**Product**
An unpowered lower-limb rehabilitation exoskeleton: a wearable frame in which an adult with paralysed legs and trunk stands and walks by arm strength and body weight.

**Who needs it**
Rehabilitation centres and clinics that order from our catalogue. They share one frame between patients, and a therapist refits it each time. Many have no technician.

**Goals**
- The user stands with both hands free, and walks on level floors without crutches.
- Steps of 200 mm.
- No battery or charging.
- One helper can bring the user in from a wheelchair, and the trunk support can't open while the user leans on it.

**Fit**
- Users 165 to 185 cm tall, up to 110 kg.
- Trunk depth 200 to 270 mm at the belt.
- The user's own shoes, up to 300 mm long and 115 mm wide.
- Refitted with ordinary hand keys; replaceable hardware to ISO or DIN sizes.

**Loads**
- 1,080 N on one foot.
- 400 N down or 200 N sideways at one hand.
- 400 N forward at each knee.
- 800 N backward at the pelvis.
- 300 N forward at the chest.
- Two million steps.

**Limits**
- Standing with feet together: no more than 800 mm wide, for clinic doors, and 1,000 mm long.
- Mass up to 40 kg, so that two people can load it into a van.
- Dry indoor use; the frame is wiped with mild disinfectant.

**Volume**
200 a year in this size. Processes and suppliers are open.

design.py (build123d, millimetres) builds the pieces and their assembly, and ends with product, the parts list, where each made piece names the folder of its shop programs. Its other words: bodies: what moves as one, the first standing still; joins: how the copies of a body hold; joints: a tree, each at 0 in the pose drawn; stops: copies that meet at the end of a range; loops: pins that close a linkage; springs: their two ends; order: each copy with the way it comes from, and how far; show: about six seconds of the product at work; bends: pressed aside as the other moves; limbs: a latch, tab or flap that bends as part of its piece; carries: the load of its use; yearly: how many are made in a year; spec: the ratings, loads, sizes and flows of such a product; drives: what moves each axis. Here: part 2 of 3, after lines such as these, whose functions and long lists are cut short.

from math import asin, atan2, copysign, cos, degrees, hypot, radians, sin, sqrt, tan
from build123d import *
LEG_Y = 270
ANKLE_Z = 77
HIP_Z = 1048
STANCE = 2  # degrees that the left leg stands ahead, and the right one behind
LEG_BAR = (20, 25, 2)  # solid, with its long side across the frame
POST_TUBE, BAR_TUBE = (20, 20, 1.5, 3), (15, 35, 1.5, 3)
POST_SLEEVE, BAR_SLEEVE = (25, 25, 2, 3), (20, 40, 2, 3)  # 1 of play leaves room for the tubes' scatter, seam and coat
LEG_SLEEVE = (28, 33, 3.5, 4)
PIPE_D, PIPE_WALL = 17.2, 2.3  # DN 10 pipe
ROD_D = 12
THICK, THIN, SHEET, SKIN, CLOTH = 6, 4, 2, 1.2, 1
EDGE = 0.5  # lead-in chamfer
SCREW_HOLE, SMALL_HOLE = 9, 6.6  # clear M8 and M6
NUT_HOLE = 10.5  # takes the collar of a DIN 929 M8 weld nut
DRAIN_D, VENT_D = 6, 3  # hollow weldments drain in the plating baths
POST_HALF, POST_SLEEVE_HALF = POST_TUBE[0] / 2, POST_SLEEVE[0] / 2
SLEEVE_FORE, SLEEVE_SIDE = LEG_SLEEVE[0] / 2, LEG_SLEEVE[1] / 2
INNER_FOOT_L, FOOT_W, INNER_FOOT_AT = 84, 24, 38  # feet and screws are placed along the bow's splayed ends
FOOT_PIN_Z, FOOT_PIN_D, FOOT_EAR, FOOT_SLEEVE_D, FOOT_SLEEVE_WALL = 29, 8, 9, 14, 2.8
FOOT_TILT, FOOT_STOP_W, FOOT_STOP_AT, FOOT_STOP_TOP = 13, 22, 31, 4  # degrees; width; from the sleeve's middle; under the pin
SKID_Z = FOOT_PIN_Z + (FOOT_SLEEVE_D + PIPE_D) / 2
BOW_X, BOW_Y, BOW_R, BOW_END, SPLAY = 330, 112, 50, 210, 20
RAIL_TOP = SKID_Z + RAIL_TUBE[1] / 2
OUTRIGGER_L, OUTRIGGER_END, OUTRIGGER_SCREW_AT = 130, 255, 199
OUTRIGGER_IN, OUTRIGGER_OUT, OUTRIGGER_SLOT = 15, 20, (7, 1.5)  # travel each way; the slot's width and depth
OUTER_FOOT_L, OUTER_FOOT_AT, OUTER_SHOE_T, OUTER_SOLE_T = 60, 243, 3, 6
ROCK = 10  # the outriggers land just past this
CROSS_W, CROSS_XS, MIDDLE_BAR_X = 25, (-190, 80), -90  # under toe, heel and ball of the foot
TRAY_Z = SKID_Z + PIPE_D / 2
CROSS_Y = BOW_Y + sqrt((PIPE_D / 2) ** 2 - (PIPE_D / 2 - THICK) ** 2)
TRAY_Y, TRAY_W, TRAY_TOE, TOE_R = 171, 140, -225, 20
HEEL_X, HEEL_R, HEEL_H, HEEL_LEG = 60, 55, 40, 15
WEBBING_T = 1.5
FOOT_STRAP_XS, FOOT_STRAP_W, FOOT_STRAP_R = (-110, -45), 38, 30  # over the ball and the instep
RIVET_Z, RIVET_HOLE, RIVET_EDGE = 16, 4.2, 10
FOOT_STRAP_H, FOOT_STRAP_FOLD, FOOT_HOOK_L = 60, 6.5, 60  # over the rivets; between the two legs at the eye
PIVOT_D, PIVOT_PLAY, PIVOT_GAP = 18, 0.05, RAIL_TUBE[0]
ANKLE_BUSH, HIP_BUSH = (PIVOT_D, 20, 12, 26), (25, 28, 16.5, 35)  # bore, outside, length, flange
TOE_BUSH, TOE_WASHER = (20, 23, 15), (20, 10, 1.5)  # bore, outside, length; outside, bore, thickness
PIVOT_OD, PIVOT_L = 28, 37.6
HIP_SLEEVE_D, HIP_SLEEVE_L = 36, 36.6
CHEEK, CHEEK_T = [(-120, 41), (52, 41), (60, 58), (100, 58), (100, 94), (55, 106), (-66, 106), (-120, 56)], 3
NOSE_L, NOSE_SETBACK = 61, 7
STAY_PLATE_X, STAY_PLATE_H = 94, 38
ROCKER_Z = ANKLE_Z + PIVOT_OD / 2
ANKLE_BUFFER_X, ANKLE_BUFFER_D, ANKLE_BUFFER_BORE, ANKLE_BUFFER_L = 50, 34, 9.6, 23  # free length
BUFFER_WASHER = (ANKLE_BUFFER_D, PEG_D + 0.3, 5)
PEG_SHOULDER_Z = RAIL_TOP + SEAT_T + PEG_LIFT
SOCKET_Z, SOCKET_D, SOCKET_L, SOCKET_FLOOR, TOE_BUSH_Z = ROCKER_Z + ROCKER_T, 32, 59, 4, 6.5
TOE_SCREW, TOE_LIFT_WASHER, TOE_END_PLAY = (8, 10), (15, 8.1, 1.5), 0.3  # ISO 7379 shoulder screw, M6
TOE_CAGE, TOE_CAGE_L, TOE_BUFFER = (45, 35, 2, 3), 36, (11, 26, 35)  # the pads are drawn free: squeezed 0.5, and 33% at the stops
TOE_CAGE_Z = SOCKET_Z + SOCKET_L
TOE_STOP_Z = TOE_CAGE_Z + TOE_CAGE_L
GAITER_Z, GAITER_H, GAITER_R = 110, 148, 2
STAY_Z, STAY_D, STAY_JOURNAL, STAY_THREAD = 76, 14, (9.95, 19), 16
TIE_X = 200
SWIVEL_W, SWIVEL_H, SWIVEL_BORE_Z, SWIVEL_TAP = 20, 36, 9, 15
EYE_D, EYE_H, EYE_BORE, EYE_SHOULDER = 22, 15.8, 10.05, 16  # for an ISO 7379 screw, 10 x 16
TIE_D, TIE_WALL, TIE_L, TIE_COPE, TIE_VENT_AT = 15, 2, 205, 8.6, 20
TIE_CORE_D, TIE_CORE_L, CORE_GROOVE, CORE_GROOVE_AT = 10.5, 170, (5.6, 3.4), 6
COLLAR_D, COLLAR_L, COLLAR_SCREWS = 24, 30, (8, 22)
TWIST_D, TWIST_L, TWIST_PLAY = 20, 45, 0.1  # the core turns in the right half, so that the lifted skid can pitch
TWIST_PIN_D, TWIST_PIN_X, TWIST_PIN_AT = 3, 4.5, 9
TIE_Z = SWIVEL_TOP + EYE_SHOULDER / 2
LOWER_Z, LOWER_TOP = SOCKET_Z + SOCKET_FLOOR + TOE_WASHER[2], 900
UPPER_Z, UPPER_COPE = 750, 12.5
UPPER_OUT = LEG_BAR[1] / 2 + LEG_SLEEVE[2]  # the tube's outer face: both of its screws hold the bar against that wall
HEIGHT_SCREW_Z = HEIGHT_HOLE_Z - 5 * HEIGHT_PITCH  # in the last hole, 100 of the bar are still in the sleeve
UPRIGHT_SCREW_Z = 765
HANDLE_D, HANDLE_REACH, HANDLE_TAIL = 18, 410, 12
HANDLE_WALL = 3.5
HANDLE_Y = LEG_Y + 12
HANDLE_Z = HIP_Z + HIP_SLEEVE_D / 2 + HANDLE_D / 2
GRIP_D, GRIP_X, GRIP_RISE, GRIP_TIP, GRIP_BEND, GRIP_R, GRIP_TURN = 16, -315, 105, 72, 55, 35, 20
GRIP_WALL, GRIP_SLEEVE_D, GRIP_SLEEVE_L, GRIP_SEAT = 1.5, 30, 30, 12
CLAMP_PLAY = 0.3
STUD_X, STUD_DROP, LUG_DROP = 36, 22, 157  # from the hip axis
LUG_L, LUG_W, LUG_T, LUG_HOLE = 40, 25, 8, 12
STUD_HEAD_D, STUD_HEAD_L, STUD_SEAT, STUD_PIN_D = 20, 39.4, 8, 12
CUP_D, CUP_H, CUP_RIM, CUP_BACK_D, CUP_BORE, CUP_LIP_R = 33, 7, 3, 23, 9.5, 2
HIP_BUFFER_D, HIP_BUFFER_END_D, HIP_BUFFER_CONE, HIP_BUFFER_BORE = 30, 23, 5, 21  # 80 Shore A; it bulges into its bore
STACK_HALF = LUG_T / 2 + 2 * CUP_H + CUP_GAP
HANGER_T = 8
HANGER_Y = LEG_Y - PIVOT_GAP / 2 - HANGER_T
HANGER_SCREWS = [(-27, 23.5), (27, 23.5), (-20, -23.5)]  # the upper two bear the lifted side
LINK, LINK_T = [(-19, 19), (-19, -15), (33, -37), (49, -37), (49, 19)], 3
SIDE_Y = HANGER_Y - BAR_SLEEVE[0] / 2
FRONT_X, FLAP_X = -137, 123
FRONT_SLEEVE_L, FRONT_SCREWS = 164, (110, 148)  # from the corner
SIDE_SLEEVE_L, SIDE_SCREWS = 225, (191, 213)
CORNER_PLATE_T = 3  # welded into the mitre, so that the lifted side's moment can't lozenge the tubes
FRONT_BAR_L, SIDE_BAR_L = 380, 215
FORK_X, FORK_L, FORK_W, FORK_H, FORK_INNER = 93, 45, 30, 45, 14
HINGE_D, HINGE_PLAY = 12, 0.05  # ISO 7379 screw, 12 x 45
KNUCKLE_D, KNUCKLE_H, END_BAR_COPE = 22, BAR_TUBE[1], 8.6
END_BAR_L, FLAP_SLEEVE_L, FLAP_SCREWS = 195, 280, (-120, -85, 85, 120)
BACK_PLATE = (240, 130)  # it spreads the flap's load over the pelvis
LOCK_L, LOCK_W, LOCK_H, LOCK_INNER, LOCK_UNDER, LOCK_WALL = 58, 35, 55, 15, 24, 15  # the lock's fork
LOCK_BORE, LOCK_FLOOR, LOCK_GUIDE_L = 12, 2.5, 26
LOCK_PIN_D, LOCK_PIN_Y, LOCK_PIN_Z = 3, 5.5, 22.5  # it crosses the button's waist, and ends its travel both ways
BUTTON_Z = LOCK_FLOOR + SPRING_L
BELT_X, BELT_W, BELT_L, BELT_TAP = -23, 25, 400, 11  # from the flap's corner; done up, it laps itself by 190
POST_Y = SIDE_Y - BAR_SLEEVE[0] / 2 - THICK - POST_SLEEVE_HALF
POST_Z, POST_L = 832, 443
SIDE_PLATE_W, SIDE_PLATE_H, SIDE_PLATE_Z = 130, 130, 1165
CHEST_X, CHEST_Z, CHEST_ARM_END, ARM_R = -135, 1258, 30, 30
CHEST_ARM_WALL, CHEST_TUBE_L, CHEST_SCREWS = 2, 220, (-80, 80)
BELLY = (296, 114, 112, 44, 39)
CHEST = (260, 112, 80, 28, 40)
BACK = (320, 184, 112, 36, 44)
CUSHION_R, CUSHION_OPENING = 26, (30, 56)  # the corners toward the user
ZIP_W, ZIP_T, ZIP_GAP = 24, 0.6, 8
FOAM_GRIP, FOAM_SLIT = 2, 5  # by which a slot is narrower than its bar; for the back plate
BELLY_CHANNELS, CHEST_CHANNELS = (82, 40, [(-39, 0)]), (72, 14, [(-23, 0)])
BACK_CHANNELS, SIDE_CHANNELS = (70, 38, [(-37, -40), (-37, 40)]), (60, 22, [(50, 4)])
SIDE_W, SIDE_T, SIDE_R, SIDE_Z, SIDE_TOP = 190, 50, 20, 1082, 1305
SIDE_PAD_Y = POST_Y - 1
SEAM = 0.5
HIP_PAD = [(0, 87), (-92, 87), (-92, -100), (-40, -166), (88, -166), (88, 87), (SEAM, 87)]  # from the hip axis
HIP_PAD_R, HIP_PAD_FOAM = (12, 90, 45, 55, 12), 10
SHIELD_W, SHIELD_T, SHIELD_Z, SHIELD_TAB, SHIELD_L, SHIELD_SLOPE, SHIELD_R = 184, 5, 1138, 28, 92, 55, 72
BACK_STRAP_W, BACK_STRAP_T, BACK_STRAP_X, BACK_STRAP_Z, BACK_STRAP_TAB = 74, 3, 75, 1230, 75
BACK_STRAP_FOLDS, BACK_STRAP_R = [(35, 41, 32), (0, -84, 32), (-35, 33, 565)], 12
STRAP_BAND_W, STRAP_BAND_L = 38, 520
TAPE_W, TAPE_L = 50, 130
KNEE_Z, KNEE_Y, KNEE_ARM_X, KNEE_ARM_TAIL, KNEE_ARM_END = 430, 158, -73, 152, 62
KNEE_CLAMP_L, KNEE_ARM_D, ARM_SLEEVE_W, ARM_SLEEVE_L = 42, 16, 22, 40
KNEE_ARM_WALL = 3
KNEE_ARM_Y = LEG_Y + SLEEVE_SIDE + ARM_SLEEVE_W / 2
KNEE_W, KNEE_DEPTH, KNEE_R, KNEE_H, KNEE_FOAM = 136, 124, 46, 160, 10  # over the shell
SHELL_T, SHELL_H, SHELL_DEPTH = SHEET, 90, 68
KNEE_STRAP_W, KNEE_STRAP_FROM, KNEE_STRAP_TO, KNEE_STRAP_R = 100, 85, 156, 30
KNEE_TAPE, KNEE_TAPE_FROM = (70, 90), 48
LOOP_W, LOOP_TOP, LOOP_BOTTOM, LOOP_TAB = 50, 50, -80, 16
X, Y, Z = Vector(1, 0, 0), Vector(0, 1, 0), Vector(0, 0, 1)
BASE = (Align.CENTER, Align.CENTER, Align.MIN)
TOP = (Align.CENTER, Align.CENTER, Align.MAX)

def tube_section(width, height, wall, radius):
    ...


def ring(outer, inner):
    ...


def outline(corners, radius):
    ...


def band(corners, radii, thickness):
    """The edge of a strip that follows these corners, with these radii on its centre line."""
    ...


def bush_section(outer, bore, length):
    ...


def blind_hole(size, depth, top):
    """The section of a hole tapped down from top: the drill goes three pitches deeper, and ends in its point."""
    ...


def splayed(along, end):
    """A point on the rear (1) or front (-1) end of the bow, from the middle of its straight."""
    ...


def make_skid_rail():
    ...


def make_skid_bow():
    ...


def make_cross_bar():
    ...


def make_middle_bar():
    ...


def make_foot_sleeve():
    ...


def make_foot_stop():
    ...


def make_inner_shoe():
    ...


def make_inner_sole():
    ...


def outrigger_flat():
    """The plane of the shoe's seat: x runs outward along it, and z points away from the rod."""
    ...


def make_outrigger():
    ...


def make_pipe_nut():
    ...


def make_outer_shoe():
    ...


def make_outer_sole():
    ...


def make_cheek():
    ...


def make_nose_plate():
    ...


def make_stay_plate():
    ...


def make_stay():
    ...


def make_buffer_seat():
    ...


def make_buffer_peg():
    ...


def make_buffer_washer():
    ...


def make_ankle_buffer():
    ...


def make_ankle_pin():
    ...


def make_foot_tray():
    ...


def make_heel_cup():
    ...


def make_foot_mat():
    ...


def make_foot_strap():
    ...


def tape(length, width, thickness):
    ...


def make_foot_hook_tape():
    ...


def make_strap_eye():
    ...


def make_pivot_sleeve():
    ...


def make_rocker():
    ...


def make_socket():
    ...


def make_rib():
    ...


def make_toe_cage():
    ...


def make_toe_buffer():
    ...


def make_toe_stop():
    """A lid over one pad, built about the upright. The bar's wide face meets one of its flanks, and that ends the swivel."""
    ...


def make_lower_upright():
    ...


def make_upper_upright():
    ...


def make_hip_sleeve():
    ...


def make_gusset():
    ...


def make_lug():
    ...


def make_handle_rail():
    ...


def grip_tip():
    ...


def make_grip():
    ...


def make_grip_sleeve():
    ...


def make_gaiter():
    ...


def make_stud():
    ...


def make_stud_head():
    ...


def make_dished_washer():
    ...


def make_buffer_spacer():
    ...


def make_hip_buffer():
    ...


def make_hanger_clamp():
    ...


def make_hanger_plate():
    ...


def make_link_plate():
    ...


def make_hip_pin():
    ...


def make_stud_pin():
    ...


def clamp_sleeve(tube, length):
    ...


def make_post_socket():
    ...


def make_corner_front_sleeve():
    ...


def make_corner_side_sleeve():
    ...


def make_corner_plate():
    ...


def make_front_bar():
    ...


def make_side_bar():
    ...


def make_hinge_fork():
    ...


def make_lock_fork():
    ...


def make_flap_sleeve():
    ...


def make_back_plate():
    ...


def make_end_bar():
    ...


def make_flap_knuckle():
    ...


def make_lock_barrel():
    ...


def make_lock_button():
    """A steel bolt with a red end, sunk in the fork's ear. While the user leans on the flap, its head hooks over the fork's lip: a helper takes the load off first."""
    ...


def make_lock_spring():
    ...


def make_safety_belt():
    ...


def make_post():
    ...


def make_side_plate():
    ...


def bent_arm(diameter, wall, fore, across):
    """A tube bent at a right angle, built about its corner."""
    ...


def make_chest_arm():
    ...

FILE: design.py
def make_chest_tube():
    with BuildPart() as tube:
        extrude(ring(PIPE_D, PIPE_D - 2 * PIPE_WALL), amount=CHEST_TUBE_L / 2, both=True)
        with Locations(*[Plane((0, 0, along), z_dir=-Y) for along in CHEST_SCREWS]):
            Cylinder(SMALL_HOLE / 2, PIPE_D, align=BASE, mode=Mode.SUBTRACT)
    return tube.part


# Cushions, with x toward the user: a foam core that drops over its bar, a band of velour round it, and a panel at each end.
# A zip closes the band under the bar: undone, the cushion lifts off the width screws.
def cushion_outline(size, inset):
    """Corners and radii, seen along the bar, which lies at the origin."""
    _, height, depth, radius, reach = size
    near, far, top = reach - inset, reach - depth + inset, height / 2 - inset
    return [(near, -top), (near, top), (far, top), (far, -top)], [r - inset for r in (CUSHION_R, CUSHION_R, radius, radius)]


def cushion_section(size, bar_width, bar_height, relief=0, plate=0, channels=None):
    """The slot for the bar opens downward."""
    with BuildSketch() as section:
        add(outline(*cushion_outline(size, CLOTH)))
        with Locations((0, bar_height / 2)):
            RectangleRounded(bar_width, 2 * size[1], 3, align=(Align.CENTER, Align.MAX), mode=Mode.SUBTRACT)
        if relief:
            Rectangle(WELD_NUT[0], bar_height + 2 * relief, mode=Mode.SUBTRACT)
        if plate:
            with Locations(((BAR_SLEEVE[0] - FOAM_GRIP) / 2 + SKIN, plate / 2)):
                Rectangle(FOAM_SLIT, 2 * size[1], align=Align.MAX, mode=Mode.SUBTRACT)
        if channels:
            with Locations(*channels[2]):
                SlotOverall(*channels[:2], rotation=90, mode=Mode.SUBTRACT)
    return section.sketch


def cushion_core(size, bar_width, bar_height, **room):
    with BuildPart() as core:
        extrude(cushion_section(size, bar_width - FOAM_GRIP, bar_height, **room), amount=size[0] / 2 - CLOTH, both=True)
    return core.part


def cover_path(size):
    corners, radii = cushion_outline(size, CLOTH / 2)
    return [(ZIP_GAP / 2, corners[0][1]), *corners, (-ZIP_GAP / 2, corners[0][1])], radii, CLOTH


def cushion_cover(size):
    with BuildPart() as cover:
        extrude(band(*cover_path(size)), amount=size[0], dir=Z)
    return cover.part


def cushion_end(size):
    with BuildPart() as panel:
        extrude(cushion_section(size, *CUSHION_OPENING), amount=CLOTH, dir=Z)
    return panel.part


def make_belly_foam():
    return cushion_core(BELLY, *BAR_SLEEVE[:2], relief=9, channels=BELLY_CHANNELS)


def make_belly_cover():
    return cushion_cover(BELLY)


def make_belly_end():
    return cushion_end(BELLY)


def make_chest_foam():
    return cushion_core(CHEST, PIPE_D, PIPE_D, channels=CHEST_CHANNELS)


def make_chest_cover():
    return cushion_cover(CHEST)


def make_chest_end():
    return cushion_end(CHEST)


def make_back_foam():
    return cushion_core(BACK, *BAR_SLEEVE[:2], plate=BACK_PLATE[1], channels=BACK_CHANNELS)


def make_back_cover():
    return cushion_cover(BACK)


def make_back_end():
    return cushion_end(BACK)


def make_side_foam():
    """Built about the post: y is outward. It has slots for post, side plate and chest arm."""
    with BuildPart() as foam:
        with BuildSketch():
            with Locations((0, SIDE_PAD_Y - POST_Y)):
                RectangleRounded(SIDE_W - 2 * CLOTH, SIDE_T - 2 * CLOTH, SIDE_R - CLOTH)
            Rectangle(*POST_TUBE[:2], mode=Mode.SUBTRACT)
            with Locations(*SIDE_CHANNELS[2]):
                SlotOverall(*SIDE_CHANNELS[:2], mode=Mode.SUBTRACT)
            with Locations((0, -POST_HALF - SKIN)):
                Rectangle(SIDE_PLATE_W, SHEET, align=(Align.CENTER, Align.MIN), mode=Mode.SUBTRACT)
                Rectangle(SIDE_W, POST_HALF + SKIN + ROD_D / 2, align=(Align.MAX, Align.MIN), mode=Mode.SUBTRACT)
        extrude(amount=(SIDE_TOP - CLOTH - SIDE_Z) / 2, both=True)
    return foam.part


def side_cover_path():
    x, y = (SIDE_W - CLOTH) / 2, (SIDE_T - CLOTH) / 2
    return [(-x, -SEAM / 2), (-x, -y), (x, -y), (x, y), (-x, y), (-x, SEAM / 2)], [SIDE_R - CLOTH / 2] * 4, CLOTH


def make_side_cover():
    with BuildPart() as cover:
        extrude(band(*side_cover_path()), amount=SIDE_TOP - CLOTH - SIDE_Z, dir=Z)
        with Locations((-SIDE_W / 2, 0, CHEST_Z - SIDE_Z)):
            Box(SIDE_T / 2, ROD_D + 3, ROD_D + 2, mode=Mode.SUBTRACT)  # the chest arm passes through the seam
    return cover.part


def make_side_cap():
    with BuildPart() as cap:
        with BuildSketch():
            RectangleRounded(SIDE_W, SIDE_T, SIDE_R)
        extrude(amount=CLOTH)
    return cap.part


def hip_pad_outline():
    with BuildSketch() as pad:
        add(outline(HIP_PAD[1:-1], HIP_PAD_R))
        offset(amount=-CLOTH / 2)
    return pad.sketch


def make_hip_pad_foam():
    with BuildPart() as foam:
        extrude(hip_pad_outline(), amount=HIP_PAD_FOAM, dir=Z)
    return foam.part


def make_hip_pad_face():
    with BuildPart() as face:
        extrude(hip_pad_outline(), amount=CLOTH, dir=Z)
    return face.part


def make_hip_pad_binding():
    with BuildPart() as binding:
        extrude(band(HIP_PAD, HIP_PAD_R, CLOTH), amount=HIP_PAD_FOAM + 2 * CLOTH, dir=Z)
    return binding.part


def side_shield_path():
    slope = radians(SHIELD_SLOPE)
    return [(0, SHIELD_TAB), (0, 0), (SHIELD_L * sin(slope), -SHIELD_L * cos(slope))], [3 * SHIELD_T], SHIELD_T


def make_side_shield():
    with BuildPart() as shield:  # foam-backed velour; it keeps the forearm off the hip joint
        extrude(band(*side_shield_path()), amount=SHIELD_W, dir=Z)
        tip = shield.faces().sort_by(Axis.X)[-1]
        fillet(tip.edges().sort_by(SortBy.LENGTH)[:2], SHIELD_R)
    return shield.part


def strap_fold(slant, angle):
    """Carries the strap's middle through a slanting fold: x runs along the strap, and y across it."""
    line, radius = Rot(0, 0, -slant), copysign(BACK_STRAP_R, angle)
    creep = BACK_STRAP_R * abs(radians(angle)) * tan(radians(slant))
    return line * Pos(0, creep, radius) * Rot(0, -angle, 0) * Pos(0, 0, -radius) * line.inverse()


def strap_stations():
    """The start of each fold, and the strap's end."""
    stations = [Location()]
    for slant, angle, straight in BACK_STRAP_FOLDS:
        stations.append(stations[-1] * strap_fold(slant, angle) * Pos(straight, 0))
    return stations


def strap_straight(length, slant_before, slant_after):
    """It ends at the origin."""
    half = BACK_STRAP_W / 2
    before, after = half * tan(radians(slant_before)), half * tan(radians(slant_after))
    with BuildSketch() as straight:
        Polygon((-length - before, -half), (-after, -half), (after, half), (before - length, half), align=None)
    return straight.sketch


def make_back_strap():
    """Built from the start of its first fold; the tab before it is sewn to the left side support."""
    stations, slants = strap_stations(), [0, *(fold[0] for fold in BACK_STRAP_FOLDS), 0]
    with BuildPart() as strap:
        for k, length in enumerate([BACK_STRAP_TAB, *(fold[2] for fold in BACK_STRAP_FOLDS)]):
            extrude(stations[k] * strap_straight(length, *slants[k:k + 2]), amount=BACK_STRAP_T / 2, both=True)
        for station, (slant, angle, _) in zip(stations, BACK_STRAP_FOLDS):
            with BuildSketch(Plane.YZ, mode=Mode.PRIVATE) as section:
                Rectangle(BACK_STRAP_W / cos(radians(slant)), BACK_STRAP_T)
            loft([station * strap_fold(slant, angle * k / 6) * Rot(0, 0, -slant) * section.sketch for k in range(7)])
    return strap.part


def make_strap_band():
    return tape(STRAP_BAND_L, STRAP_BAND_W, CLOTH)  # webbing along the strap's outside


def make_strap_tape():
    return tape(TAPE_L, TAPE_W, SHEET)  # hook-and-loop


# Knee holder: built from the front of its shell, x rearward
def make_knee_clamp():
    return clamp_sleeve(LEG_SLEEVE, KNEE_CLAMP_L)


def make_arm_sleeve():
    with BuildPart() as sleeve:
        Box(ARM_SLEEVE_W, ARM_SLEEVE_W, ARM_SLEEVE_L, align=BASE)
        Hole((KNEE_ARM_D + CLAMP_PLAY) / 2)
        chamfer(sleeve.edges().filter_by(GeomType.CIRCLE), EDGE)
        with Locations(Plane((0, 0, ARM_SLEEVE_L / 2), z_dir=X)):
            Cylinder(NUT_HOLE / 2, ARM_SLEEVE_W, align=BASE, mode=Mode.SUBTRACT)
    return sleeve.part


def make_knee_arm():
    return bent_arm(KNEE_ARM_D, KNEE_ARM_WALL, KNEE_ARM_TAIL - KNEE_ARM_X, KNEE_ARM_Y - KNEE_ARM_END)


def knee_path(inset, thickness, depth):
    """A layer of the holder, whose outside lies inset under the outside of the shell."""
    middle = inset + thickness / 2
    side = KNEE_W / 2 - middle
    return [(depth, side), (middle, side), (middle, -side), (depth, -side)], [KNEE_R - middle] * 2, thickness


def make_knee_shell():
    with BuildPart() as shell:
        extrude(band(*knee_path(0, SHELL_T, SHELL_DEPTH)), amount=SHELL_H, dir=Z)
        fillet(shell.edges().filter_by(Axis.Y).group_by(Axis.X)[-1], 20)
    return shell.part


def make_knee_foam():
    with BuildPart() as foam:
        extrude(band(*knee_path(0, KNEE_FOAM, KNEE_DEPTH - 3)), amount=KNEE_H - 2 * CLOTH, dir=Z)
    return foam.part


def knee_cover_path():
    """Round the outside, the ends and the inside of the foam, with the seam on one side."""
    outer, outer_r, _ = knee_path(-CLOTH, CLOTH, KNEE_DEPTH)
    inner, inner_r, _ = knee_path(KNEE_FOAM, CLOTH, KNEE_DEPTH)
    x, y = KNEE_DEPTH - 20, outer[0][1]
    return [(x, y), *outer[1:], *inner[::-1], outer[0], (x + SEAM, y)], [*outer_r, 4, 4, *inner_r, 4, 4], CLOTH


def make_knee_cover():
    with BuildPart() as cover:
        extrude(band(*knee_cover_path()), amount=KNEE_H - 2 * CLOTH, dir=Z)
        with Locations((0, 0, KNEE_H / 2 - CLOTH)):
            Box(KNEE_FOAM, ARM_SLEEVE_L + 2, ARM_SLEEVE_W + 2, mode=Mode.SUBTRACT)
    return cover.part


def make_knee_edge():
    corners, radii, _ = knee_cover_path()
    with BuildPart() as edge:
        with BuildSketch():
            add(outline(corners[1:-1], radii))
            offset(amount=CLOTH / 2)
        extrude(amount=CLOTH, dir=Z)
    return edge.part


def knee_strap_path():
    outer = KNEE_W / 2 + CLOTH + SHEET / 2
    inner = -outer - 2 * WEBBING_T
    return [(KNEE_STRAP_FROM, outer), (KNEE_STRAP_TO, outer), (KNEE_STRAP_TO, inner), (KNEE_TAPE_FROM, inner)], [KNEE_STRAP_R] * 2, SHEET


def make_knee_strap():
    with BuildPart() as strap:  # sewn on the outer side; on the inner it closes on a pair of tapes
        extrude(band(*knee_strap_path()), amount=KNEE_STRAP_W, dir=Z)
    return strap.part


def make_knee_tape():
    return tape(*KNEE_TAPE, WEBBING_T)  # hook-and-loop


def knee_loop_path():
    foot, crown, half = -CLOTH - SHEET / 2, -ARM_SLEEVE_W - 2 - SHEET / 2, ARM_SLEEVE_W / 2 + 2
    return [(foot, LOOP_TOP), (foot, LOOP_TOP - LOOP_TAB), (crown, half), (crown, -half), (foot, LOOP_BOTTOM + LOOP_TAB), (foot, LOOP_BOTTOM)], [6, 14, 14, 6], SHEET


def make_knee_loop():
    with BuildPart() as loop:
        extrude(band(*knee_loop_path()), amount=LOOP_W, dir=Z)
    return loop.part


# Stabilising rod
def make_swivel():
    with BuildPart() as block:
        with Locations((0, 0, -SWIVEL_BORE_Z)):
            Box(SWIVEL_W, SWIVEL_W, SWIVEL_H, align=BASE)
        Cylinder(5, 2 * SWIVEL_W, rotation=(0, 90, 0), mode=Mode.SUBTRACT)
        revolve(blind_hole(8, SWIVEL_TAP, SWIVEL_H - SWIVEL_BORE_Z), Axis.Z, mode=Mode.SUBTRACT)  # M8
    return block.part


def make_rod_eye():
    with BuildPart() as eye:
        revolve(bush_section(EYE_D, EYE_BORE, EYE_H), Axis.Z)
    return eye.part


def make_rod_tube():
    with BuildPart() as tube:
        extrude(Plane.XY.offset(TIE_COPE) * ring(TIE_D, TIE_D - 2 * TIE_WALL), amount=TIE_L)
        Cylinder(EYE_D / 2, 2 * EYE_H, rotation=(90, 0, 0), mode=Mode.SUBTRACT)
        with Locations(Plane((0, 0, TIE_VENT_AT), z_dir=Y)):
            Cylinder(VENT_D / 2, TIE_D, align=BASE, mode=Mode.SUBTRACT)
    return tube.part


def make_rod_core():
    with BuildPart() as core:
        Cylinder(TIE_CORE_D / 2, TIE_CORE_L, align=BASE)
        chamfer(core.edges().filter_by(GeomType.CIRCLE), 1)
        extrude(Plane.XY.offset(CORE_GROOVE_AT) * ring(2 * TIE_CORE_D, CORE_GROOVE[0]), amount=CORE_GROOVE[1] / 2, both=True, mode=Mode.SUBTRACT)
    return core.part


def make_twist_sleeve():
    with BuildPart() as sleeve:
        revolve(bush_section(TWIST_D, TIE_CORE_D + TWIST_PLAY, TWIST_L), Axis.Z)
        with Locations(Plane((TWIST_PIN_X, 0, TWIST_PIN_AT), z_dir=Y)):
            Cylinder(TWIST_PIN_D / 2, TWIST_D, mode=Mode.SUBTRACT)
    return sleeve.part


def make_rod_collar():
    with BuildPart() as collar:
        revolve(bush_section(COLLAR_D, TIE_CORE_D + CLAMP_PLAY, COLLAR_L), Axis.Z)
        with Locations(*[Plane((0, 0, along), z_dir=X) for along in COLLAR_SCREWS]):
            Cylinder(3, COLLAR_D, align=BASE, mode=Mode.SUBTRACT)  # M6
    return collar.part


# Standard parts
NYLOC = {8: (13, 6.8, 9.2), 10: (16, 8.4, 11.4)}  # across flats, hexagon's height, whole height
BUTTON_HEAD = {6: (10.5, 3.3, 4), 8: (14, 4.4, 5), 10: (17.5, 5.5, 6)}  # across, high, key
CAP_HEAD = {6: (10, 5)}  # across, key
SHOULDER_SCREW = {8: (13, 5.5, 6, 11), 10: (16, 7, 8, 13), 12: (18, 9, 10, 16)}  # head across, head high, thread, thread's length
WELD_NUT, WELD_NUT_COLLAR = (14, 5.6), (10.45, 0.9)  # M8: across and high
DOG = (5.5, 4)  # of an ISO 4028 M8 screw


def key_socket(across, top):
    with BuildSketch(Plane.XY.offset(top)) as socket:
        RegularPolygon(across / 2, 6, major_radius=False)
    return socket.sketch


def make_set_screw(d, length):
    with BuildPart() as screw:
        Cylinder(d / 2, length, align=TOP)
        chamfer(screw.edges().sort_by(Axis.Z)[0], 0.6)
        extrude(key_socket(d / 2, 0), amount=-0.39 * min(d, length), mode=Mode.SUBTRACT)
    return screw.part


def make_dog_screw(d, length):
    with BuildPart() as screw:
        Cylinder(d / 2, length - DOG[1], align=TOP)
        Cylinder(DOG[0] / 2, length, align=TOP)
        extrude(key_socket(d / 2, 0), amount=-0.39 * d, mode=Mode.SUBTRACT)
    return screw.part


def make_cap_screw(d, length):
    across, key = CAP_HEAD[d]
    with BuildPart() as screw:
        Cylinder(across / 2, d, align=BASE)
        Cylinder(d / 2, length, align=TOP)
        chamfer([screw.edges().sort_by(Axis.Z)[end] for end in (0, -1)], 0.6)
        extrude(key_socket(key, d), amount=-0.55 * d, mode=Mode.SUBTRACT)
    return screw.part


def make_button_screw(d, length):
    across, high, key = BUTTON_HEAD[d]
    with BuildPart() as screw:
        with BuildSketch(Plane.XZ):
            with BuildLine():
                Polyline((0.2 * across, high), (0, high), (0, -length), (d / 2 - 0.6, -length), (d / 2, 0.6 - length), (d / 2, 0), (across / 2, 0), (across / 2, 0.15 * high))
                RadiusArc((across / 2, 0.15 * high), (0.2 * across, high), -0.6 * across)
            make_face()
        revolve(axis=Axis.Z)
        extrude(key_socket(key, high), amount=-0.6 * high, mode=Mode.SUBTRACT)
    return screw.part


def make_shoulder_screw(d, length):
    across, high, thread, tail = SHOULDER_SCREW[d]
    with BuildPart() as screw:
        Cylinder(across / 2, high, align=BASE)
        chamfer(screw.edges().sort_by(Axis.Z)[-1], 1)
        Cylinder(d / 2 - 0.015, length, align=TOP)
        Cylinder(thread / 2, length + tail, align=TOP)
        extrude(key_socket(d / 2, high), amount=-0.5 * high, mode=Mode.SUBTRACT)
    return screw.part


def make_lock_nut(d):
    across, hexagon, high = NYLOC[d]
    with BuildPart() as nut:
        extrude(key_socket(across, 0), amount=hexagon)
        with Locations((0, 0, hexagon)):
            Cone(0.47 * across, 0.4 * across, high - hexagon, align=BASE)
        Cylinder(d / 2, high, align=BASE, mode=Mode.SUBTRACT)
    return nut.part


def make_weld_nut():
    with BuildPart() as nut:
        extrude(key_socket(WELD_NUT[0], 0), amount=WELD_NUT[1])
        Cylinder(WELD_NUT_COLLAR[0] / 2, WELD_NUT_COLLAR[1], align=TOP)
        Hole(4)
    return nut.part


def make_washer(outer, bore, thickness):
    with BuildPart() as washer:
        extrude(ring(outer, bore), amount=thickness)
    return washer.part


def make_flanged_bush(bore, outside, length, flange):
    wall = (outside - bore) / 2
    with BuildPart() as bush:
        extrude(ring(flange, bore + 0.04), amount=wall)
        extrude(ring(outside, bore + 0.04), amount=wall - length)
        fillet(bush.edges().filter_by(GeomType.CIRCLE).group_by(Axis.Z)[-1].sort_by(SortBy.RADIUS)[0], 1.6 * wall)
    return bush.part


def make_zip(length):
    with BuildPart() as zipper:  # its tapes are top-stitched onto the cover
        Box(ZIP_W, length, ZIP_T, align=TOP)
        Box(ZIP_GAP - 2, length, 3 * ZIP_T)
        with Locations((0, length / 2 - ZIP_W / 2, -ZIP_T)):
            Box(ZIP_GAP + 2, 2 * ZIP_GAP, 3, align=TOP)
    return zipper.part


def make_rivet(grip):
    with BuildPart() as rivet:
        with BuildSketch(Plane.XZ):
            with BuildLine():
                Polyline((3.5, 0), (2, 0), (2, -grip), (3.5, -grip))
                RadiusArc((3.5, -grip), (0, -grip - 2.4), 3.8)
                Line((0, -grip - 2.4), (0, 2.4))
                RadiusArc((0, 2.4), (3.5, 0), 3.8)
            make_face()
        revolve(axis=Axis.Z)
    return rivet.part


def make_clevis_pin():
    with BuildPart() as pin:
        Cylinder(6, 2, align=BASE)
        Cylinder(FOOT_PIN_D / 2 - 0.02, INNER_FOOT_L + 6, align=TOP)
        extrude(Plane.XY.offset(-INNER_FOOT_L - 0.2) * ring(12, 6), amount=-0.75, mode=Mode.SUBTRACT)
    return pin.part


def make_spring_pin(d, length):
    with BuildPart() as pin:  # drawn as fitted, with its slit closed
        extrude(ring(d, 0.6 * d), amount=length / 2, both=True)
    return pin.part


def make_clip():
    with BuildPart() as clip:
        with BuildSketch():
            add(ring(12, 6))
            Rectangle(8, 5.3, align=(Align.MIN, Align.CENTER), mode=Mode.SUBTRACT)
        extrude(amount=0.7)
    return clip.part


def make_round_plug(d, wall):
    bore = d - 2 * wall
    with BuildPart() as plug:  # its ribs are drawn as fitted, folded back to the tube's bore
        Cylinder(d / 2, 3, align=BASE)
        fillet(plug.edges().sort_by(Axis.Z)[-1], 2.5)
        extrude(ring(bore - 2, bore - 5), amount=-10)
        for depth in (3, 6, 9):
            extrude(Plane.XY.offset(-depth) * ring(bore, bore - 5), amount=-1)
    return plug.part


def make_tube_plug():
    width, _, wall, radius = POST_TUBE
    with BuildPart() as plug:
        with BuildSketch():
            RectangleRounded(width, width, radius)
        extrude(amount=3)
        chamfer(plug.edges().group_by(Axis.Z)[-1], 1)
        extrude(tube_section(width - 2 * wall, width - 2 * wall, 1.5, radius - 1), amount=-10)
    return plug.part


# Frames of the stance
SIDES, ENDS = (-1, 1), (-1, 1)
FEET = [(s, end) for s in SIDES for end in ENDS]
LEG_L = HIP_Z - ANKLE_Z
CORSET = Pos(0, 0, -LEG_L * (1 - cos(radians(STANCE))))
LEG = {s: CORSET * Pos(0, s * LEG_Y, HIP_Z) * Rot(0, -s * STANCE, 0) * Pos(0, 0, -HIP_Z) for s in SIDES}
SKID = {s: Pos(s * LEG_L * sin(radians(STANCE)), 0, 0) for s in SIDES}
HOOP = CORSET * Pos(0, 0, HIP_Z)


def at(origin, z=Z, x=None):
    """A place: where the piece's origin, z and x lie."""
    return Location(Plane(origin, x_dir=X if x is None and abs(Vector(z).X) < 0.5 else x or Y, z_dir=z))


def on_edge(side, y, thickness, x=0, z=0):
    """The place of a plate that stands fore and aft, from y outward."""
    return at((x, max(side * y, side * (y + thickness)), z), -Y)


def point(frame, x=0, y=0, z=0):
    return (frame * Pos(x, y, z)).position


def way(frame, x=0, y=0, z=0):
    return point(frame, x, y, z) - point(frame)


def on_bow(side, end, along, z):
    spot = splayed(along, end)
    return Vector(spot.X, side * (BOW_Y + spot.Y), z)


def bow_way(side, end):
    return on_bow(side, end, 1, 0) - on_bow(side, end, 0, 0)


def stud_frame(side):
    head = point(HOOP, STUD_X, side * LEG_Y, -STUD_DROP)
    down = point(LEG[side], STUD_X, 0, HIP_Z - LUG_DROP) - head
    return at(head, down, Y)


STUD = {s: stud_frame(s) for s in SIDES}
STUD_MIDDLE = LUG_DROP - STUD_DROP
FOOT_PINS = [SKID[s] * at(on_bow(s, e, INNER_FOOT_AT, FOOT_PIN_Z), e * X, -Z) for s, e in FEET]
OUTER_UP = {s: way(Rot(s * ROCK, 0, 0), z=1) for s in SIDES}
OUTRIGGERS = [SKID[s] * at(on_bow(s, e, OUTRIGGER_END - OUTRIGGER_L, SKID_Z), bow_way(s, e), bow_way(s, e).cross(OUTER_UP[s]).cross(bow_way(s, e))) for s, e in FEET]
OUTER_SHOES = [at(point(rod, *outrigger_flat().origin), OUTER_UP[s]) * Pos(0, 0, -OUTER_SHOE_T) for rod, (s, _) in zip(OUTRIGGERS, FEET)]
PEGS = [SKID[s] * Pos(e * ANKLE_BUFFER_X, s * LEG_Y, PEG_SHOULDER_Z) for s, e in FEET]
LUG_WASHERS = [LEG[s] * at((STUD_X, 0, HIP_Z - LUG_DROP - e * LUG_T / 2), -e * Z) for s, e in FEET]
STUD_WASHERS = [STUD[s] * at((0, 0, STUD_MIDDLE + e * STACK_HALF), -e * Z) for s, e in FEET]
EYES = {s: point(SKID[s], TIE_X, s * LEG_Y, TIE_Z) for s in SIDES}
TIE = {s: at(EYES[s], EYES[-s] - EYES[s], (EYES[-s] - EYES[s]).cross(-Z)) for s in SIDES}
TWIST = TIE[1] * Pos(0, 0, TIE_COPE + TIE_L)
TRAY = {s: SKID[s] * Pos(0, s * TRAY_Y, TRAY_Z) for s in SIDES}
KNEE = {s: LEG[s] * Pos(KNEE_ARM_X + ARM_SLEEVE_W / 2, s * (KNEE_Y - LEG_Y), KNEE_Z) for s in SIDES}
HANDLE = {s: LEG[s] * Pos(0, s * (HANDLE_Y - LEG_Y), HANDLE_Z) for s in SIDES}
GRIP = {s: HANDLE[s] * Pos(GRIP_X, 0, GRIP_SEAT) * Rot(0, 0, s * GRIP_TURN) for s in SIDES}
GRIP_END = {s: GRIP[s] * Pos(grip_tip()) * Rot(0, GRIP_BEND, 0) for s in SIDES}
KNEE_ARM = {s: LEG[s] * at((KNEE_ARM_X, s * (KNEE_ARM_Y - LEG_Y), KNEE_Z), -s * Z) for s in SIDES}
KNEE_ARM_ENDS = (at((KNEE_ARM_TAIL - KNEE_ARM_X, 0, 0), X), at((0, KNEE_ARM_Y - KNEE_ARM_END, 0), Y))
FRONT_SLEEVE = {s: HOOP * at((FRONT_X, s * SIDE_Y, 0), -s * Y) for s in SIDES}
SIDE_SLEEVE = {s: HOOP * at((FRONT_X, s * SIDE_Y, 0), X, -s * Y) for s in SIDES}
NOSE_WAY = Vector(CHEEK[-2][0] - CHEEK[-1][0], 0, CHEEK[-2][1] - CHEEK[-1][1]).normalized()
NOSE_FOOT = Vector(CHEEK[-1][0], 0, CHEEK[-1][1]) + NOSE_WAY * NOSE_SETBACK
BAR_UP, BAR_IN = BAR_SLEEVE[1] / 2, BAR_SLEEVE[0] / 2
HIP_PAD_Y = SIDE_PAD_Y - SIDE_T / 2 - HIP_PAD_FOAM - 2 * CLOTH
BACK_STRAP = CORSET * at((BACK_STRAP_X, -SIDE_PAD_Y - (SIDE_T + BACK_STRAP_T) / 2, BACK_STRAP_Z), -Y)
STRAP_END = BACK_STRAP * strap_stations()[-1]
FLAP_SLEEVE = HOOP * Pos(FLAP_X, 0, BAR_TUBE[1] / 2 + BAR_SLEEVE[2] - BAR_UP)  # its screws draw it down onto the end bars
BELT = HOOP * at((FLAP_X + BELT_X, SIDE_Y + LOCK_W - LOCK_INNER, 0), Y, -X)
LOCK = HOOP * Pos(FLAP_X, SIDE_Y, -KNUCKLE_H / 2)
CUSHION = {BELLY: HOOP * Pos(FRONT_X, 0, 0), CHEST: CORSET * Pos(CHEST_X, 0, CHEST_Z), BACK: FLAP_SLEEVE * Rot(0, 0, 180)}
FOOT_STRAPS = [TRAY[s] * at((x, 0, RIVET_Z), Z, s * X) for s in SIDES for x in FOOT_STRAP_XS]  # y is outward

# Seats of the M8 weld nuts: on the sleeve's outer face, z outward
UPRIGHT_SEATS = [LEG[s] * at((0, s * (UPPER_OUT - LEG_SLEEVE[1]), UPRIGHT_SCREW_Z), -s * Y) for s in SIDES]
KNEE_SEATS = [LEG[s] * at((SLEEVE_FORE, 0, KNEE_Z), X) for s in SIDES]
POST_SEATS = [HOOP * at((POST_SLEEVE_HALF, s * POST_Y, 0), X, Z) for s in SIDES]
WIDTH_SEATS = [FRONT_SLEEVE[s] * at((0, BAR_UP, along), Y, Z) for s in SIDES for along in FRONT_SCREWS]

DEPTH_SEATS = [HOOP * at((FRONT_X + along, s * SIDE_Y, -BAR_UP), -Z) for s in SIDES for along in SIDE_SCREWS]
FLAP_SEATS = [FLAP_SLEEVE * at((0, y, -BAR_UP), -Z, Y) for y in FLAP_SCREWS]
SET_SCREW_OUT = Pos(0, 0, 10 - (POST_SLEEVE_HALF - POST_HALF))
ARM_SEATS = [LEG[s] * at((0, s * (KNEE_ARM_Y - LEG_Y + ARM_SLEEVE_W / 2), KNEE_Z), s * Y) for s in SIDES]
ARM_SEATS += [KNEE[s] * at((-ARM_SLEEVE_W / 2, 0, -ARM_SLEEVE_W / 2), -Z, Y) for s in SIDES]

# The saddle nuts: on the pipe's axis, z outward
OUTRIGGER_SEATS = [SKID[s] * at(on_bow(s, e, OUTRIGGER_SCREW_AT, SKID_Z), Z, bow_way(s, e)) for s, e in FEET]
CHEST_SEATS = [CUSHION[CHEST] * at((0, y, 0), -Z, Y) for y in CHEST_SCREWS]
PIPE_SCREW_OUT = Pos(0, 0, 8 + ROD_D / 2)


def cover_place(size):
    return CUSHION[size] * at((0, size[0] / 2, 0), -Y)


def end_places(size):
    return [CUSHION[size] * on_edge(s, size[0] / 2 - CLOTH, CLOTH) for s in SIDES]


def zip_place(size):
    return CUSHION[size] * Pos(0, 0, -size[1] / 2)


def copies(piece, places):
    return [place * piece for place in places]


if __name__ == "__main__":
    weld_nut, set_screw, cup_screw, lock_nut = make_weld_nut(), make_set_screw(8, 10), make_set_screw(8, 12), make_lock_nut(8)
    pipe_nut, tube_plug = make_pipe_nut(), make_tube_plug()
    RIVETS = [TRAY[s] * at((x, e * TRAY_W / 2, RIVET_Z), e * Y) for s in SIDES for x in FOOT_STRAP_XS for e in ENDS]
    assembly = Compound(children=[
        *copies(make_skid_rail(), [SKID[s] * at((0, s * LEG_Y, SKID_Z), Z, s * X) for s in SIDES]),  # Skid rail
        *copies(make_skid_bow(), [SKID[s] * at((0, s * BOW_Y, SKID_Z), Z, s * X) for s in SIDES]),  # Skid bow
        *copies(make_cross_bar(), [SKID[s] * at((x, s * CROSS_Y, TRAY_Z - THICK), Z, s * X) for s in SIDES for x in CROSS_XS]),  # Cross bar
        *copies(make_middle_bar(), [SKID[s] * at((MIDDLE_BAR_X, s * CROSS_Y, TRAY_Z - THICK), Z, s * X) for s in SIDES]),  # Middle bar
        *copies(make_foot_sleeve(), FOOT_PINS),  # Foot sleeve
        *copies(make_foot_stop(), [SKID[s] * at(on_bow(s, e, INNER_FOOT_AT, FOOT_PIN_Z) + X * (end * FOOT_STOP_AT - THIN / 2), X) for s, e in FEET for end in ENDS]),  # Foot stop
        *copies(make_inner_shoe(), [SKID[s] * at(on_bow(s, e, INNER_FOOT_AT, FOOT_PIN_Z) + Y * FOOT_W / 2, -Y) for s, e in FEET]),  # Inner shoe
        *copies(make_clevis_pin(), [pin * Pos(0, 0, INNER_FOOT_L / 2) for pin in FOOT_PINS]),  # Foot pin
        *copies(make_clip(), [pin * Pos(0, 0, -INNER_FOOT_L / 2 - 0.92) for pin in FOOT_PINS]),  # Foot clip
        *copies(make_inner_sole(), [SKID[s] * at(on_bow(s, e, INNER_FOOT_AT, 0)) for s, e in FEET]),  # Inner sole
        *copies(make_outrigger(), OUTRIGGERS),  # Outrigger
        *copies(make_outer_shoe(), OUTER_SHOES),  # Outer shoe
        *copies(make_outer_sole(), [shoe * Pos(0, 0, -OUTER_SOLE_T) for shoe in OUTER_SHOES]),  # Outer sole
        *copies(pipe_nut, OUTRIGGER_SEATS),  # Outrigger nut
        *copies(make_set_screw(6, 10), [seat * Pos(0, 0, 2 - OUTRIGGER_SLOT[1]) * PIPE_SCREW_OUT for seat in OUTRIGGER_SEATS]),  # Outrigger screw
        *copies(make_cheek(), [SKID[s] * on_edge(s, y, CHEEK_T, z=ANKLE_Z) for s in SIDES for y in (LEG_Y - PIVOT_GAP / 2 - CHEEK_T, LEG_Y + PIVOT_GAP / 2)]),  # Cheek
        *copies(make_nose_plate(), [SKID[s] * at(NOSE_FOOT + Y * s * LEG_Y, Y.cross(NOSE_WAY), NOSE_WAY) for s in SIDES]),  # Nose plate
        *copies(make_stay_plate(), [SKID[s] * at((STAY_PLATE_X, s * LEG_Y, RAIL_TOP), X) for s in SIDES]),  # Stay plate
        *copies(make_stay(), [SKID[s] * at((STAY_PLATE_X, s * LEG_Y, STAY_Z), X) for s in SIDES]),  # Stay
        *copies(make_buffer_seat(), [SKID[s] * Pos(e * ANKLE_BUFFER_X, s * LEG_Y, RAIL_TOP) for s, e in FEET]),  # Buffer seat
        *copies(make_buffer_peg(), PEGS),  # Buffer peg
        *copies(make_buffer_washer(), PEGS),  # Buffer washer
        *copies(make_ankle_buffer(), [peg * Pos(0, 0, BUFFER_WASHER[2]) for peg in PEGS]),  # Ankle buffer
        *copies(make_ankle_pin(), [SKID[s] * at((0, s * (LEG_Y - PIVOT_GAP / 2 - CHEEK_T), ANKLE_Z), s * Y) for s in SIDES]),  # Ankle pin
        *copies(make_washer(24, 8.4, 2), [SKID[s] * at((0, s * (LEG_Y + PIVOT_GAP / 2 + CHEEK_T), ANKLE_Z), s * Y) for s in SIDES]),  # Ankle washer
        *copies(make_button_screw(8, 16), [SKID[s] * at((0, s * (LEG_Y + PIVOT_GAP / 2 + CHEEK_T + 2), ANKLE_Z), s * Y) for s in SIDES]),  # Ankle screw with thread lock
        *copies(make_foot_tray(), TRAY.values()),  # Foot tray
        *copies(make_heel_cup(), [TRAY[s] * Pos(HEEL_X, 0, SHEET) for s in SIDES]),  # Heel cup
        *copies(make_foot_mat(), [TRAY[s] * Pos(0, 0, SHEET) for s in SIDES]),  # Foot mat
        *copies(make_button_screw(6, 8), [TRAY[s] * Pos(x, 0, SHEET) for s in SIDES for x in CROSS_XS]),  # Tray screw
        *copies(make_foot_strap(), [place * at((-FOOT_STRAP_W / 2, 0, 0), X) for place in FOOT_STRAPS]),  # Foot strap
        *copies(make_foot_hook_tape(), [place * at((0, 0, FOOT_STRAP_H + WEBBING_T / 2), Z, Y) for place in FOOT_STRAPS]),  # Foot hook tape
        *copies(make_strap_eye(), [place * at((0, SHEET - TRAY_W / 2, 0), Y, -X) for place in FOOT_STRAPS]),  # Strap eye
        *copies(make_rivet(SHEET + WEBBING_T + 0.8), RIVETS),  # Strap rivet
        *copies(make_washer(9, 4.3, 0.8), [rivet * Pos(0, 0, -SHEET - WEBBING_T - 0.8) for rivet in RIVETS]),  # Rivet washer
        *copies(make_pivot_sleeve(), [LEG[s] * at((0, -PIVOT_L / 2, ANKLE_Z), Y) for s in SIDES]),  # Pivot sleeve
        *copies(make_flanged_bush(*ANKLE_BUSH), [LEG[s] * at((0, e * PIVOT_L / 2, ANKLE_Z), e * Y) for s, e in FEET]),  # Ankle bush
        *copies(make_rocker(), [LEG[s] * Pos(0, 0, ROCKER_Z) for s in SIDES]),  # Rocker
        *copies(make_socket(), [LEG[s] * Pos(0, 0, SOCKET_Z) for s in SIDES]),  # Socket
        *copies(make_rib(), [LEG[s] * at((0, e * THICK / 2, SOCKET_Z), -e * Y, e * X) for s, e in FEET]),  # Rib
        *copies(make_toe_cage(), [LEG[s] * Pos(0, 0, TOE_CAGE_Z) for s in SIDES]),  # Toe cage
        *copies(make_toe_stop(), [LEG[s] * at((0, 0, TOE_STOP_Z), Z, e * X) for s, e in FEET]),  # Toe stop
        *copies(make_toe_buffer(), [LEG[s] * Pos(e * ((TOE_CAGE[0] - TOE_BUFFER[0]) / 2 - TOE_CAGE[2]), 0, TOE_CAGE_Z) for s, e in FEET]),  # Toe buffer
        *copies(make_washer(*TOE_WASHER), [LEG[s] * Pos(0, 0, SOCKET_Z + SOCKET_FLOOR) for s in SIDES]),  # Toe thrust washer
        *copies(make_washer(TOE_BUSH[1], TOE_BUSH[0] + 0.04, TOE_BUSH[2]), [LEG[s] * Pos(0, 0, SOCKET_Z + z) for s in SIDES for z in (TOE_BUSH_Z, SOCKET_L - TOE_BUSH[2])]),  # Toe bush
        *copies(make_lower_upright(), [LEG[s] * at((0, 0, LOWER_Z), Z, s * X) for s in SIDES]),  # Lower upright
        *copies(make_washer(*TOE_LIFT_WASHER), [LEG[s] * Pos(0, 0, LOWER_Z - TOE_SCREW[1]) for s in SIDES]),  # Toe lift washer
        *copies(make_shoulder_screw(*TOE_SCREW), [LEG[s] * at((0, 0, LOWER_Z - TOE_SCREW[1]), -Z) for s in SIDES]),  # Toe screw
        *copies(make_gaiter(), [LEG[s] * Pos(0, 0, GAITER_Z) for s in SIDES]),  # Gaiter
        *copies(make_upper_upright(), [LEG[s] * at((0, s * (UPPER_OUT - SLEEVE_SIDE), UPPER_Z), Z, s * X) for s in SIDES]),  # Upper upright
        *copies(make_button_screw(10, 25), [LEG[s] * at((0, s * UPPER_OUT, HEIGHT_SCREW_Z), s * Y) for s in SIDES]),  # Height screw
        *copies(weld_nut, UPRIGHT_SEATS),  # Upright nut
        *copies(set_screw, [seat * Pos(0, 0, 10 - (LEG_SLEEVE[1] - LEG_SLEEVE[2] - LEG_BAR[1])) for seat in UPRIGHT_SEATS]),  # Upright screw
        *copies(make_gusset(), [LEG[s] * on_edge(s, UPPER_OUT - THICK, THICK, z=HIP_Z) for s in SIDES]),  # Gusset
        *copies(make_lug(), [LEG[s] * Pos(STUD_X, 0, HIP_Z - LUG_DROP - LUG_T / 2) for s in SIDES]),  # Lug
        *copies(make_hip_sleeve(), [LEG[s] * at((0, -HIP_SLEEVE_L / 2, HIP_Z), Y) for s in SIDES]),  # Hip sleeve
        *copies(make_flanged_bush(*HIP_BUSH), [LEG[s] * at((0, e * HIP_SLEEVE_L / 2, HIP_Z), e * Y) for s, e in FEET]),  # Hip bush
        *copies(make_handle_rail(), [HANDLE[s] * at((-HANDLE_REACH, 0, 0), X, -s * Y) for s in SIDES]),  # Handle rail
        *copies(make_round_plug(HANDLE_D, HANDLE_WALL), [HANDLE[s] * end for s in SIDES for end in (at((-HANDLE_REACH, 0, 0), -X), at((HANDLE_TAIL, 0, 0), X))]),  # Rail plug
        *copies(make_grip_sleeve(), [HANDLE[s] * at((GRIP_X - s * GRIP_SLEEVE_L / 2, 0, 0), s * X, Z) for s in SIDES]),  # Grip sleeve
        *copies(make_grip(), GRIP.values()),  # Grip
        *copies(make_round_plug(GRIP_D, GRIP_WALL), GRIP_END.values()),  # Grip plug
        *copies(make_dog_screw(8, 12), [HANDLE[s] * at((GRIP_X, -s * (HANDLE_D / 2 + 12 - DOG[1]), 0), -s * Y) for s in SIDES]),  # Grip screw
        *copies(make_knee_clamp(), [LEG[s] * Pos(0, 0, KNEE_Z) for s in SIDES]),  # Knee clamp
        *copies(weld_nut, KNEE_SEATS),  # Knee clamp nut
        *copies(set_screw, [seat * Pos(0, 0, 10 - (SLEEVE_FORE - LEG_BAR[0] / 2)) for seat in KNEE_SEATS]),  # Knee clamp screw
        *copies(make_arm_sleeve(), [*(LEG[s] * at((-ARM_SLEEVE_L / 2, s * (KNEE_ARM_Y - LEG_Y), KNEE_Z), X, s * Y) for s in SIDES), *(KNEE[s] * at((-ARM_SLEEVE_W / 2, -ARM_SLEEVE_L / 2, 0), Y, -Z) for s in SIDES)]),  # Arm sleeve
        *copies(weld_nut, ARM_SEATS),  # Arm nut
        *copies(cup_screw, [seat * Pos(0, 0, 12 - (ARM_SLEEVE_W - KNEE_ARM_D) / 2) for seat in ARM_SEATS]),  # Arm screw
        *copies(make_knee_arm(), KNEE_ARM.values()),  # Knee arm
        *copies(make_round_plug(KNEE_ARM_D, KNEE_ARM_WALL), [KNEE_ARM[s] * end for s in SIDES for end in KNEE_ARM_ENDS]),  # Knee arm plug
        *copies(make_knee_shell(), [KNEE[s] * Pos(0, 0, -SHELL_H / 2) for s in SIDES]),  # Knee shell
        *copies(make_knee_foam(), [KNEE[s] * Pos(0, 0, CLOTH - KNEE_H / 2) for s in SIDES]),  # Knee foam
        *copies(make_knee_cover(), [KNEE[s] * Pos(0, 0, CLOTH - KNEE_H / 2) for s in SIDES]),  # Knee cover
        *copies(make_knee_edge(), [KNEE[s] * Pos(0, 0, z) for s in SIDES for z in (-KNEE_H / 2, KNEE_H / 2 - CLOTH)]),  # Knee edge
        *copies(make_knee_strap(), [KNEE[s] * at((0, 0, -s * KNEE_STRAP_W / 2), s * Z) for s in SIDES]),  # Knee strap
        *copies(make_knee_tape(), [KNEE[s] * at((KNEE_TAPE_FROM + KNEE_TAPE[0] / 2, -s * (KNEE_W / 2 + CLOTH + y), 0), -s * Y) for s in SIDES for y in (0, WEBBING_T)]),  # Knee tape
        *copies(make_knee_loop(), [KNEE[s] * at((0, LOOP_W / 2, 0), -Y) for s in SIDES]),  # Knee loop
        *copies(make_stud_head(), [STUD[s] * at((-STUD_HEAD_L / 2, 0, 0), X, Z) for s in SIDES]),  # Stud head
        *copies(make_stud(), [STUD[s] * Pos(0, 0, STUD_SEAT) for s in SIDES]),  # Stud
        *copies(make_dished_washer(), LUG_WASHERS + STUD_WASHERS),  # Dished washer
        *copies(make_hip_buffer(), [at((point(a) + point(b)) / 2, way(a, z=1)) for a, b in zip(LUG_WASHERS, STUD_WASHERS)]),  # Hip buffer
        *copies(make_buffer_spacer(), [washer * Pos(0, 0, CUP_H - HIP_BUFFER_CONE) for k in (0, 2) for washer in (LUG_WASHERS[k], STUD_WASHERS[k + 1])]),  # Buffer spacer
        *copies(lock_nut, [STUD[s] * at((0, 0, STUD_MIDDLE + e * STACK_HALF), e * Z) for s, e in FEET]),  # Buffer nut
        *copies(make_hanger_plate(), [HOOP * on_edge(s, HANGER_Y, HANGER_T) for s in SIDES]),  # Hanger plate
        *copies(make_hip_pin(), [HOOP * at((0, s * (HANGER_Y + HANGER_T), 0), s * Y) for s in SIDES]),  # Hip pin
        *copies(make_stud_pin(), [HOOP * at((STUD_X, s * (HANGER_Y + HANGER_T), -STUD_DROP), s * Y) for s in SIDES]),  # Stud pin
        *copies(make_link_plate(), [HOOP * on_edge(s, LEG_Y + PIVOT_GAP / 2, LINK_T) for s in SIDES]),  # Link plate
        *copies(make_button_screw(8, 16), [HOOP * at((0, s * (LEG_Y + PIVOT_GAP / 2 + LINK_T), 0), s * Y) for s in SIDES]),  # Hip screw with thread lock
        *copies(make_button_screw(6, 12), [HOOP * at((STUD_X, s * (LEG_Y + PIVOT_GAP / 2 + LINK_T), -STUD_DROP), s * Y) for s in SIDES]),  # Link screw with thread lock
        *copies(make_hanger_clamp(), [HOOP * on_edge(s, POST_Y + POST_SLEEVE_HALF, THICK) for s in SIDES]),  # Hanger clamp
        *copies(make_cap_screw(6, 35), [HOOP * at((x, s * (POST_Y + POST_SLEEVE_HALF), z), -s * Y) for s in SIDES for x, z in HANGER_SCREWS]),  # Balance screw
        *copies(make_post_socket(), [HOOP * Pos(0, s * POST_Y, 0) for s in SIDES]),  # Post socket
        *copies(weld_nut, POST_SEATS),  # Post nut
        *copies(set_screw, [seat * SET_SCREW_OUT for seat in POST_SEATS]),  # Post screw
        *copies(make_corner_front_sleeve(), FRONT_SLEEVE.values()),  # Corner front sleeve
        *copies(make_corner_side_sleeve(), SIDE_SLEEVE.values()),  # Corner side sleeve
        *copies(make_corner_plate(), [HOOP * at((FRONT_X, s * SIDE_Y, 0), X + s * Y, X - s * Y) * Pos(0, 0, -CORNER_PLATE_T / 2) for s in SIDES]),  # Corner plate
        *copies(weld_nut, WIDTH_SEATS),  # Width nut
        *copies(set_screw, [seat * SET_SCREW_OUT for seat in WIDTH_SEATS]),  # Width screw
        *copies(weld_nut, DEPTH_SEATS),  # Depth nut
        *copies(set_screw, [seat * SET_SCREW_OUT for seat in DEPTH_SEATS]),  # Depth screw
        HOOP * at((FRONT_X, 0, 0), -Y) * make_front_bar(),  # Front bar-1
        *copies(make_side_bar(), [HOOP * at((FORK_X - SIDE_BAR_L, s * SIDE_Y, 0), X) for s in SIDES]),  # Side bar
        HOOP * at((FLAP_X, -SIDE_Y, 0), -Z) * make_hinge_fork(),  # Hinge fork-1
        HOOP * Pos(FLAP_X, SIDE_Y, 0) * make_lock_fork(),  # Lock fork-1
        HOOP * Pos(FLAP_X, -SIDE_Y, FORK_H / 2) * make_shoulder_screw(HINGE_D, FORK_H),  # Hinge screw-1
        HOOP * at((FLAP_X, -SIDE_Y, -FORK_H / 2), -Z) * make_lock_nut(10),  # Hinge nut-1
        BELT * make_safety_belt(),  # Safety belt-1
        BELT * Pos(0, 0, WEBBING_T) * make_washer(12, 6.4, 1.6),  # Belt washer-1
        BELT * Pos(0, 0, WEBBING_T + 1.6) * make_button_screw(6, 12),  # Belt screw-1
        FLAP_SLEEVE * at((0, 0, 0), -Y) * make_flap_sleeve(),  # Flap sleeve-1
        FLAP_SLEEVE * at((-BAR_IN, 0, 0), -X) * make_back_plate(),  # Back plate-1
        *copies(weld_nut, FLAP_SEATS),  # Flap nut
        *copies(set_screw, [seat * Pos(0, 0, 10 - (BAR_SLEEVE[1] - BAR_SLEEVE[2] - BAR_TUBE[1])) for seat in FLAP_SEATS]),  # Flap screw
        *copies(make_end_bar(), [HOOP * at((FLAP_X, s * SIDE_Y, 0), -s * Y) for s in SIDES]),  # End bar
        HOOP * Pos(FLAP_X, -SIDE_Y, -KNUCKLE_H / 2) * make_flap_knuckle(),  # Flap knuckle-1
        LOCK * make_lock_barrel(),  # Lock barrel-1
        LOCK * Pos(0, 0, BUTTON_Z) * make_lock_button(),  # Lock button-1
        LOCK * Pos(0, 0, LOCK_FLOOR) * make_lock_spring(),  # Lock spring-1
        LOCK * at((0, LOCK_PIN_Y, LOCK_PIN_Z), X) * make_spring_pin(LOCK_PIN_D, 16),  # Lock pin-1
        *copies(make_post(), [CORSET * Pos(0, s * POST_Y, POST_Z) for s in SIDES]),  # Post
        *copies(tube_plug, [CORSET * at((0, s * POST_Y, POST_Z), -Z) for s in SIDES]),  # Post plug
        *copies(make_side_plate(), [CORSET * on_edge(s, POST_Y - POST_HALF - SKIN, SKIN, z=SIDE_PLATE_Z) for s in SIDES]),  # Side plate
        *copies(make_chest_arm(), [CORSET * at((CHEST_X, s * POST_Y, CHEST_Z), -s * Z) for s in SIDES]),  # Chest arm
        CUSHION[CHEST] * at((0, 0, 0), -Y) * make_chest_tube(),  # Chest tube-1
        *copies(pipe_nut, CHEST_SEATS),  # Chest nut
        *copies(make_set_screw(6, 8), [seat * PIPE_SCREW_OUT for seat in CHEST_SEATS]),  # Chest screw
        CUSHION[BELLY] * at((0, 0, 0), -Y) * make_belly_foam(),  # Belly foam-1
        cover_place(BELLY) * make_belly_cover(),  # Belly cover-1
        zip_place(BELLY) * make_zip(BELLY[0]),  # Belly zip-1
        *copies(make_belly_end(), end_places(BELLY)),  # Belly end
        CUSHION[CHEST] * at((0, 0, 0), -Y) * make_chest_foam(),  # Chest foam-1
        cover_place(CHEST) * make_chest_cover(),  # Chest cover-1
        zip_place(CHEST) * make_zip(CHEST[0]),  # Chest zip-1
        *copies(make_chest_end(), end_places(CHEST)),  # Chest end
        CUSHION[BACK] * at((0, 0, 0), -Y) * make_back_foam(),  # Back foam-1
        cover_place(BACK) * make_back_cover(),  # Back cover-1
        zip_place(BACK) * make_zip(BACK[0]),  # Back zip-1
        *copies(make_back_end(), end_places(BACK)),  # Back end
        *copies(make_side_foam(), [CORSET * at((0, s * POST_Y, (SIDE_Z + SIDE_TOP - CLOTH) / 2), s * Z) for s in SIDES]),  # Side foam
        *copies(make_side_cover(), [CORSET * Pos(0, s * SIDE_PAD_Y, SIDE_Z) for s in SIDES]),  # Side cover
        *copies(make_side_cap(), [CORSET * Pos(0, s * SIDE_PAD_Y, SIDE_TOP - CLOTH) for s in SIDES]),  # Side cap
        *copies(make_hip_pad_foam(), [HOOP * on_edge(s, HIP_PAD_Y + CLOTH, HIP_PAD_FOAM) for s in SIDES]),  # Hip pad foam
        *copies(make_hip_pad_face(), [HOOP * on_edge(s, HIP_PAD_Y + y, CLOTH) for s in SIDES for y in (0, CLOTH + HIP_PAD_FOAM)]),  # Hip pad face
        *copies(make_hip_pad_binding(), [HOOP * on_edge(s, HIP_PAD_Y, HIP_PAD_FOAM + 2 * CLOTH) for s in SIDES]),  # Hip pad binding
        *copies(make_side_shield(), [CORSET * at((-s * SHIELD_W / 2, s * (SIDE_PAD_Y + (SIDE_T + SHIELD_T) / 2), SHIELD_Z), s * X, s * Y) for s in SIDES]),  # Side shield
        BACK_STRAP * make_back_strap(),  # Back strap-1
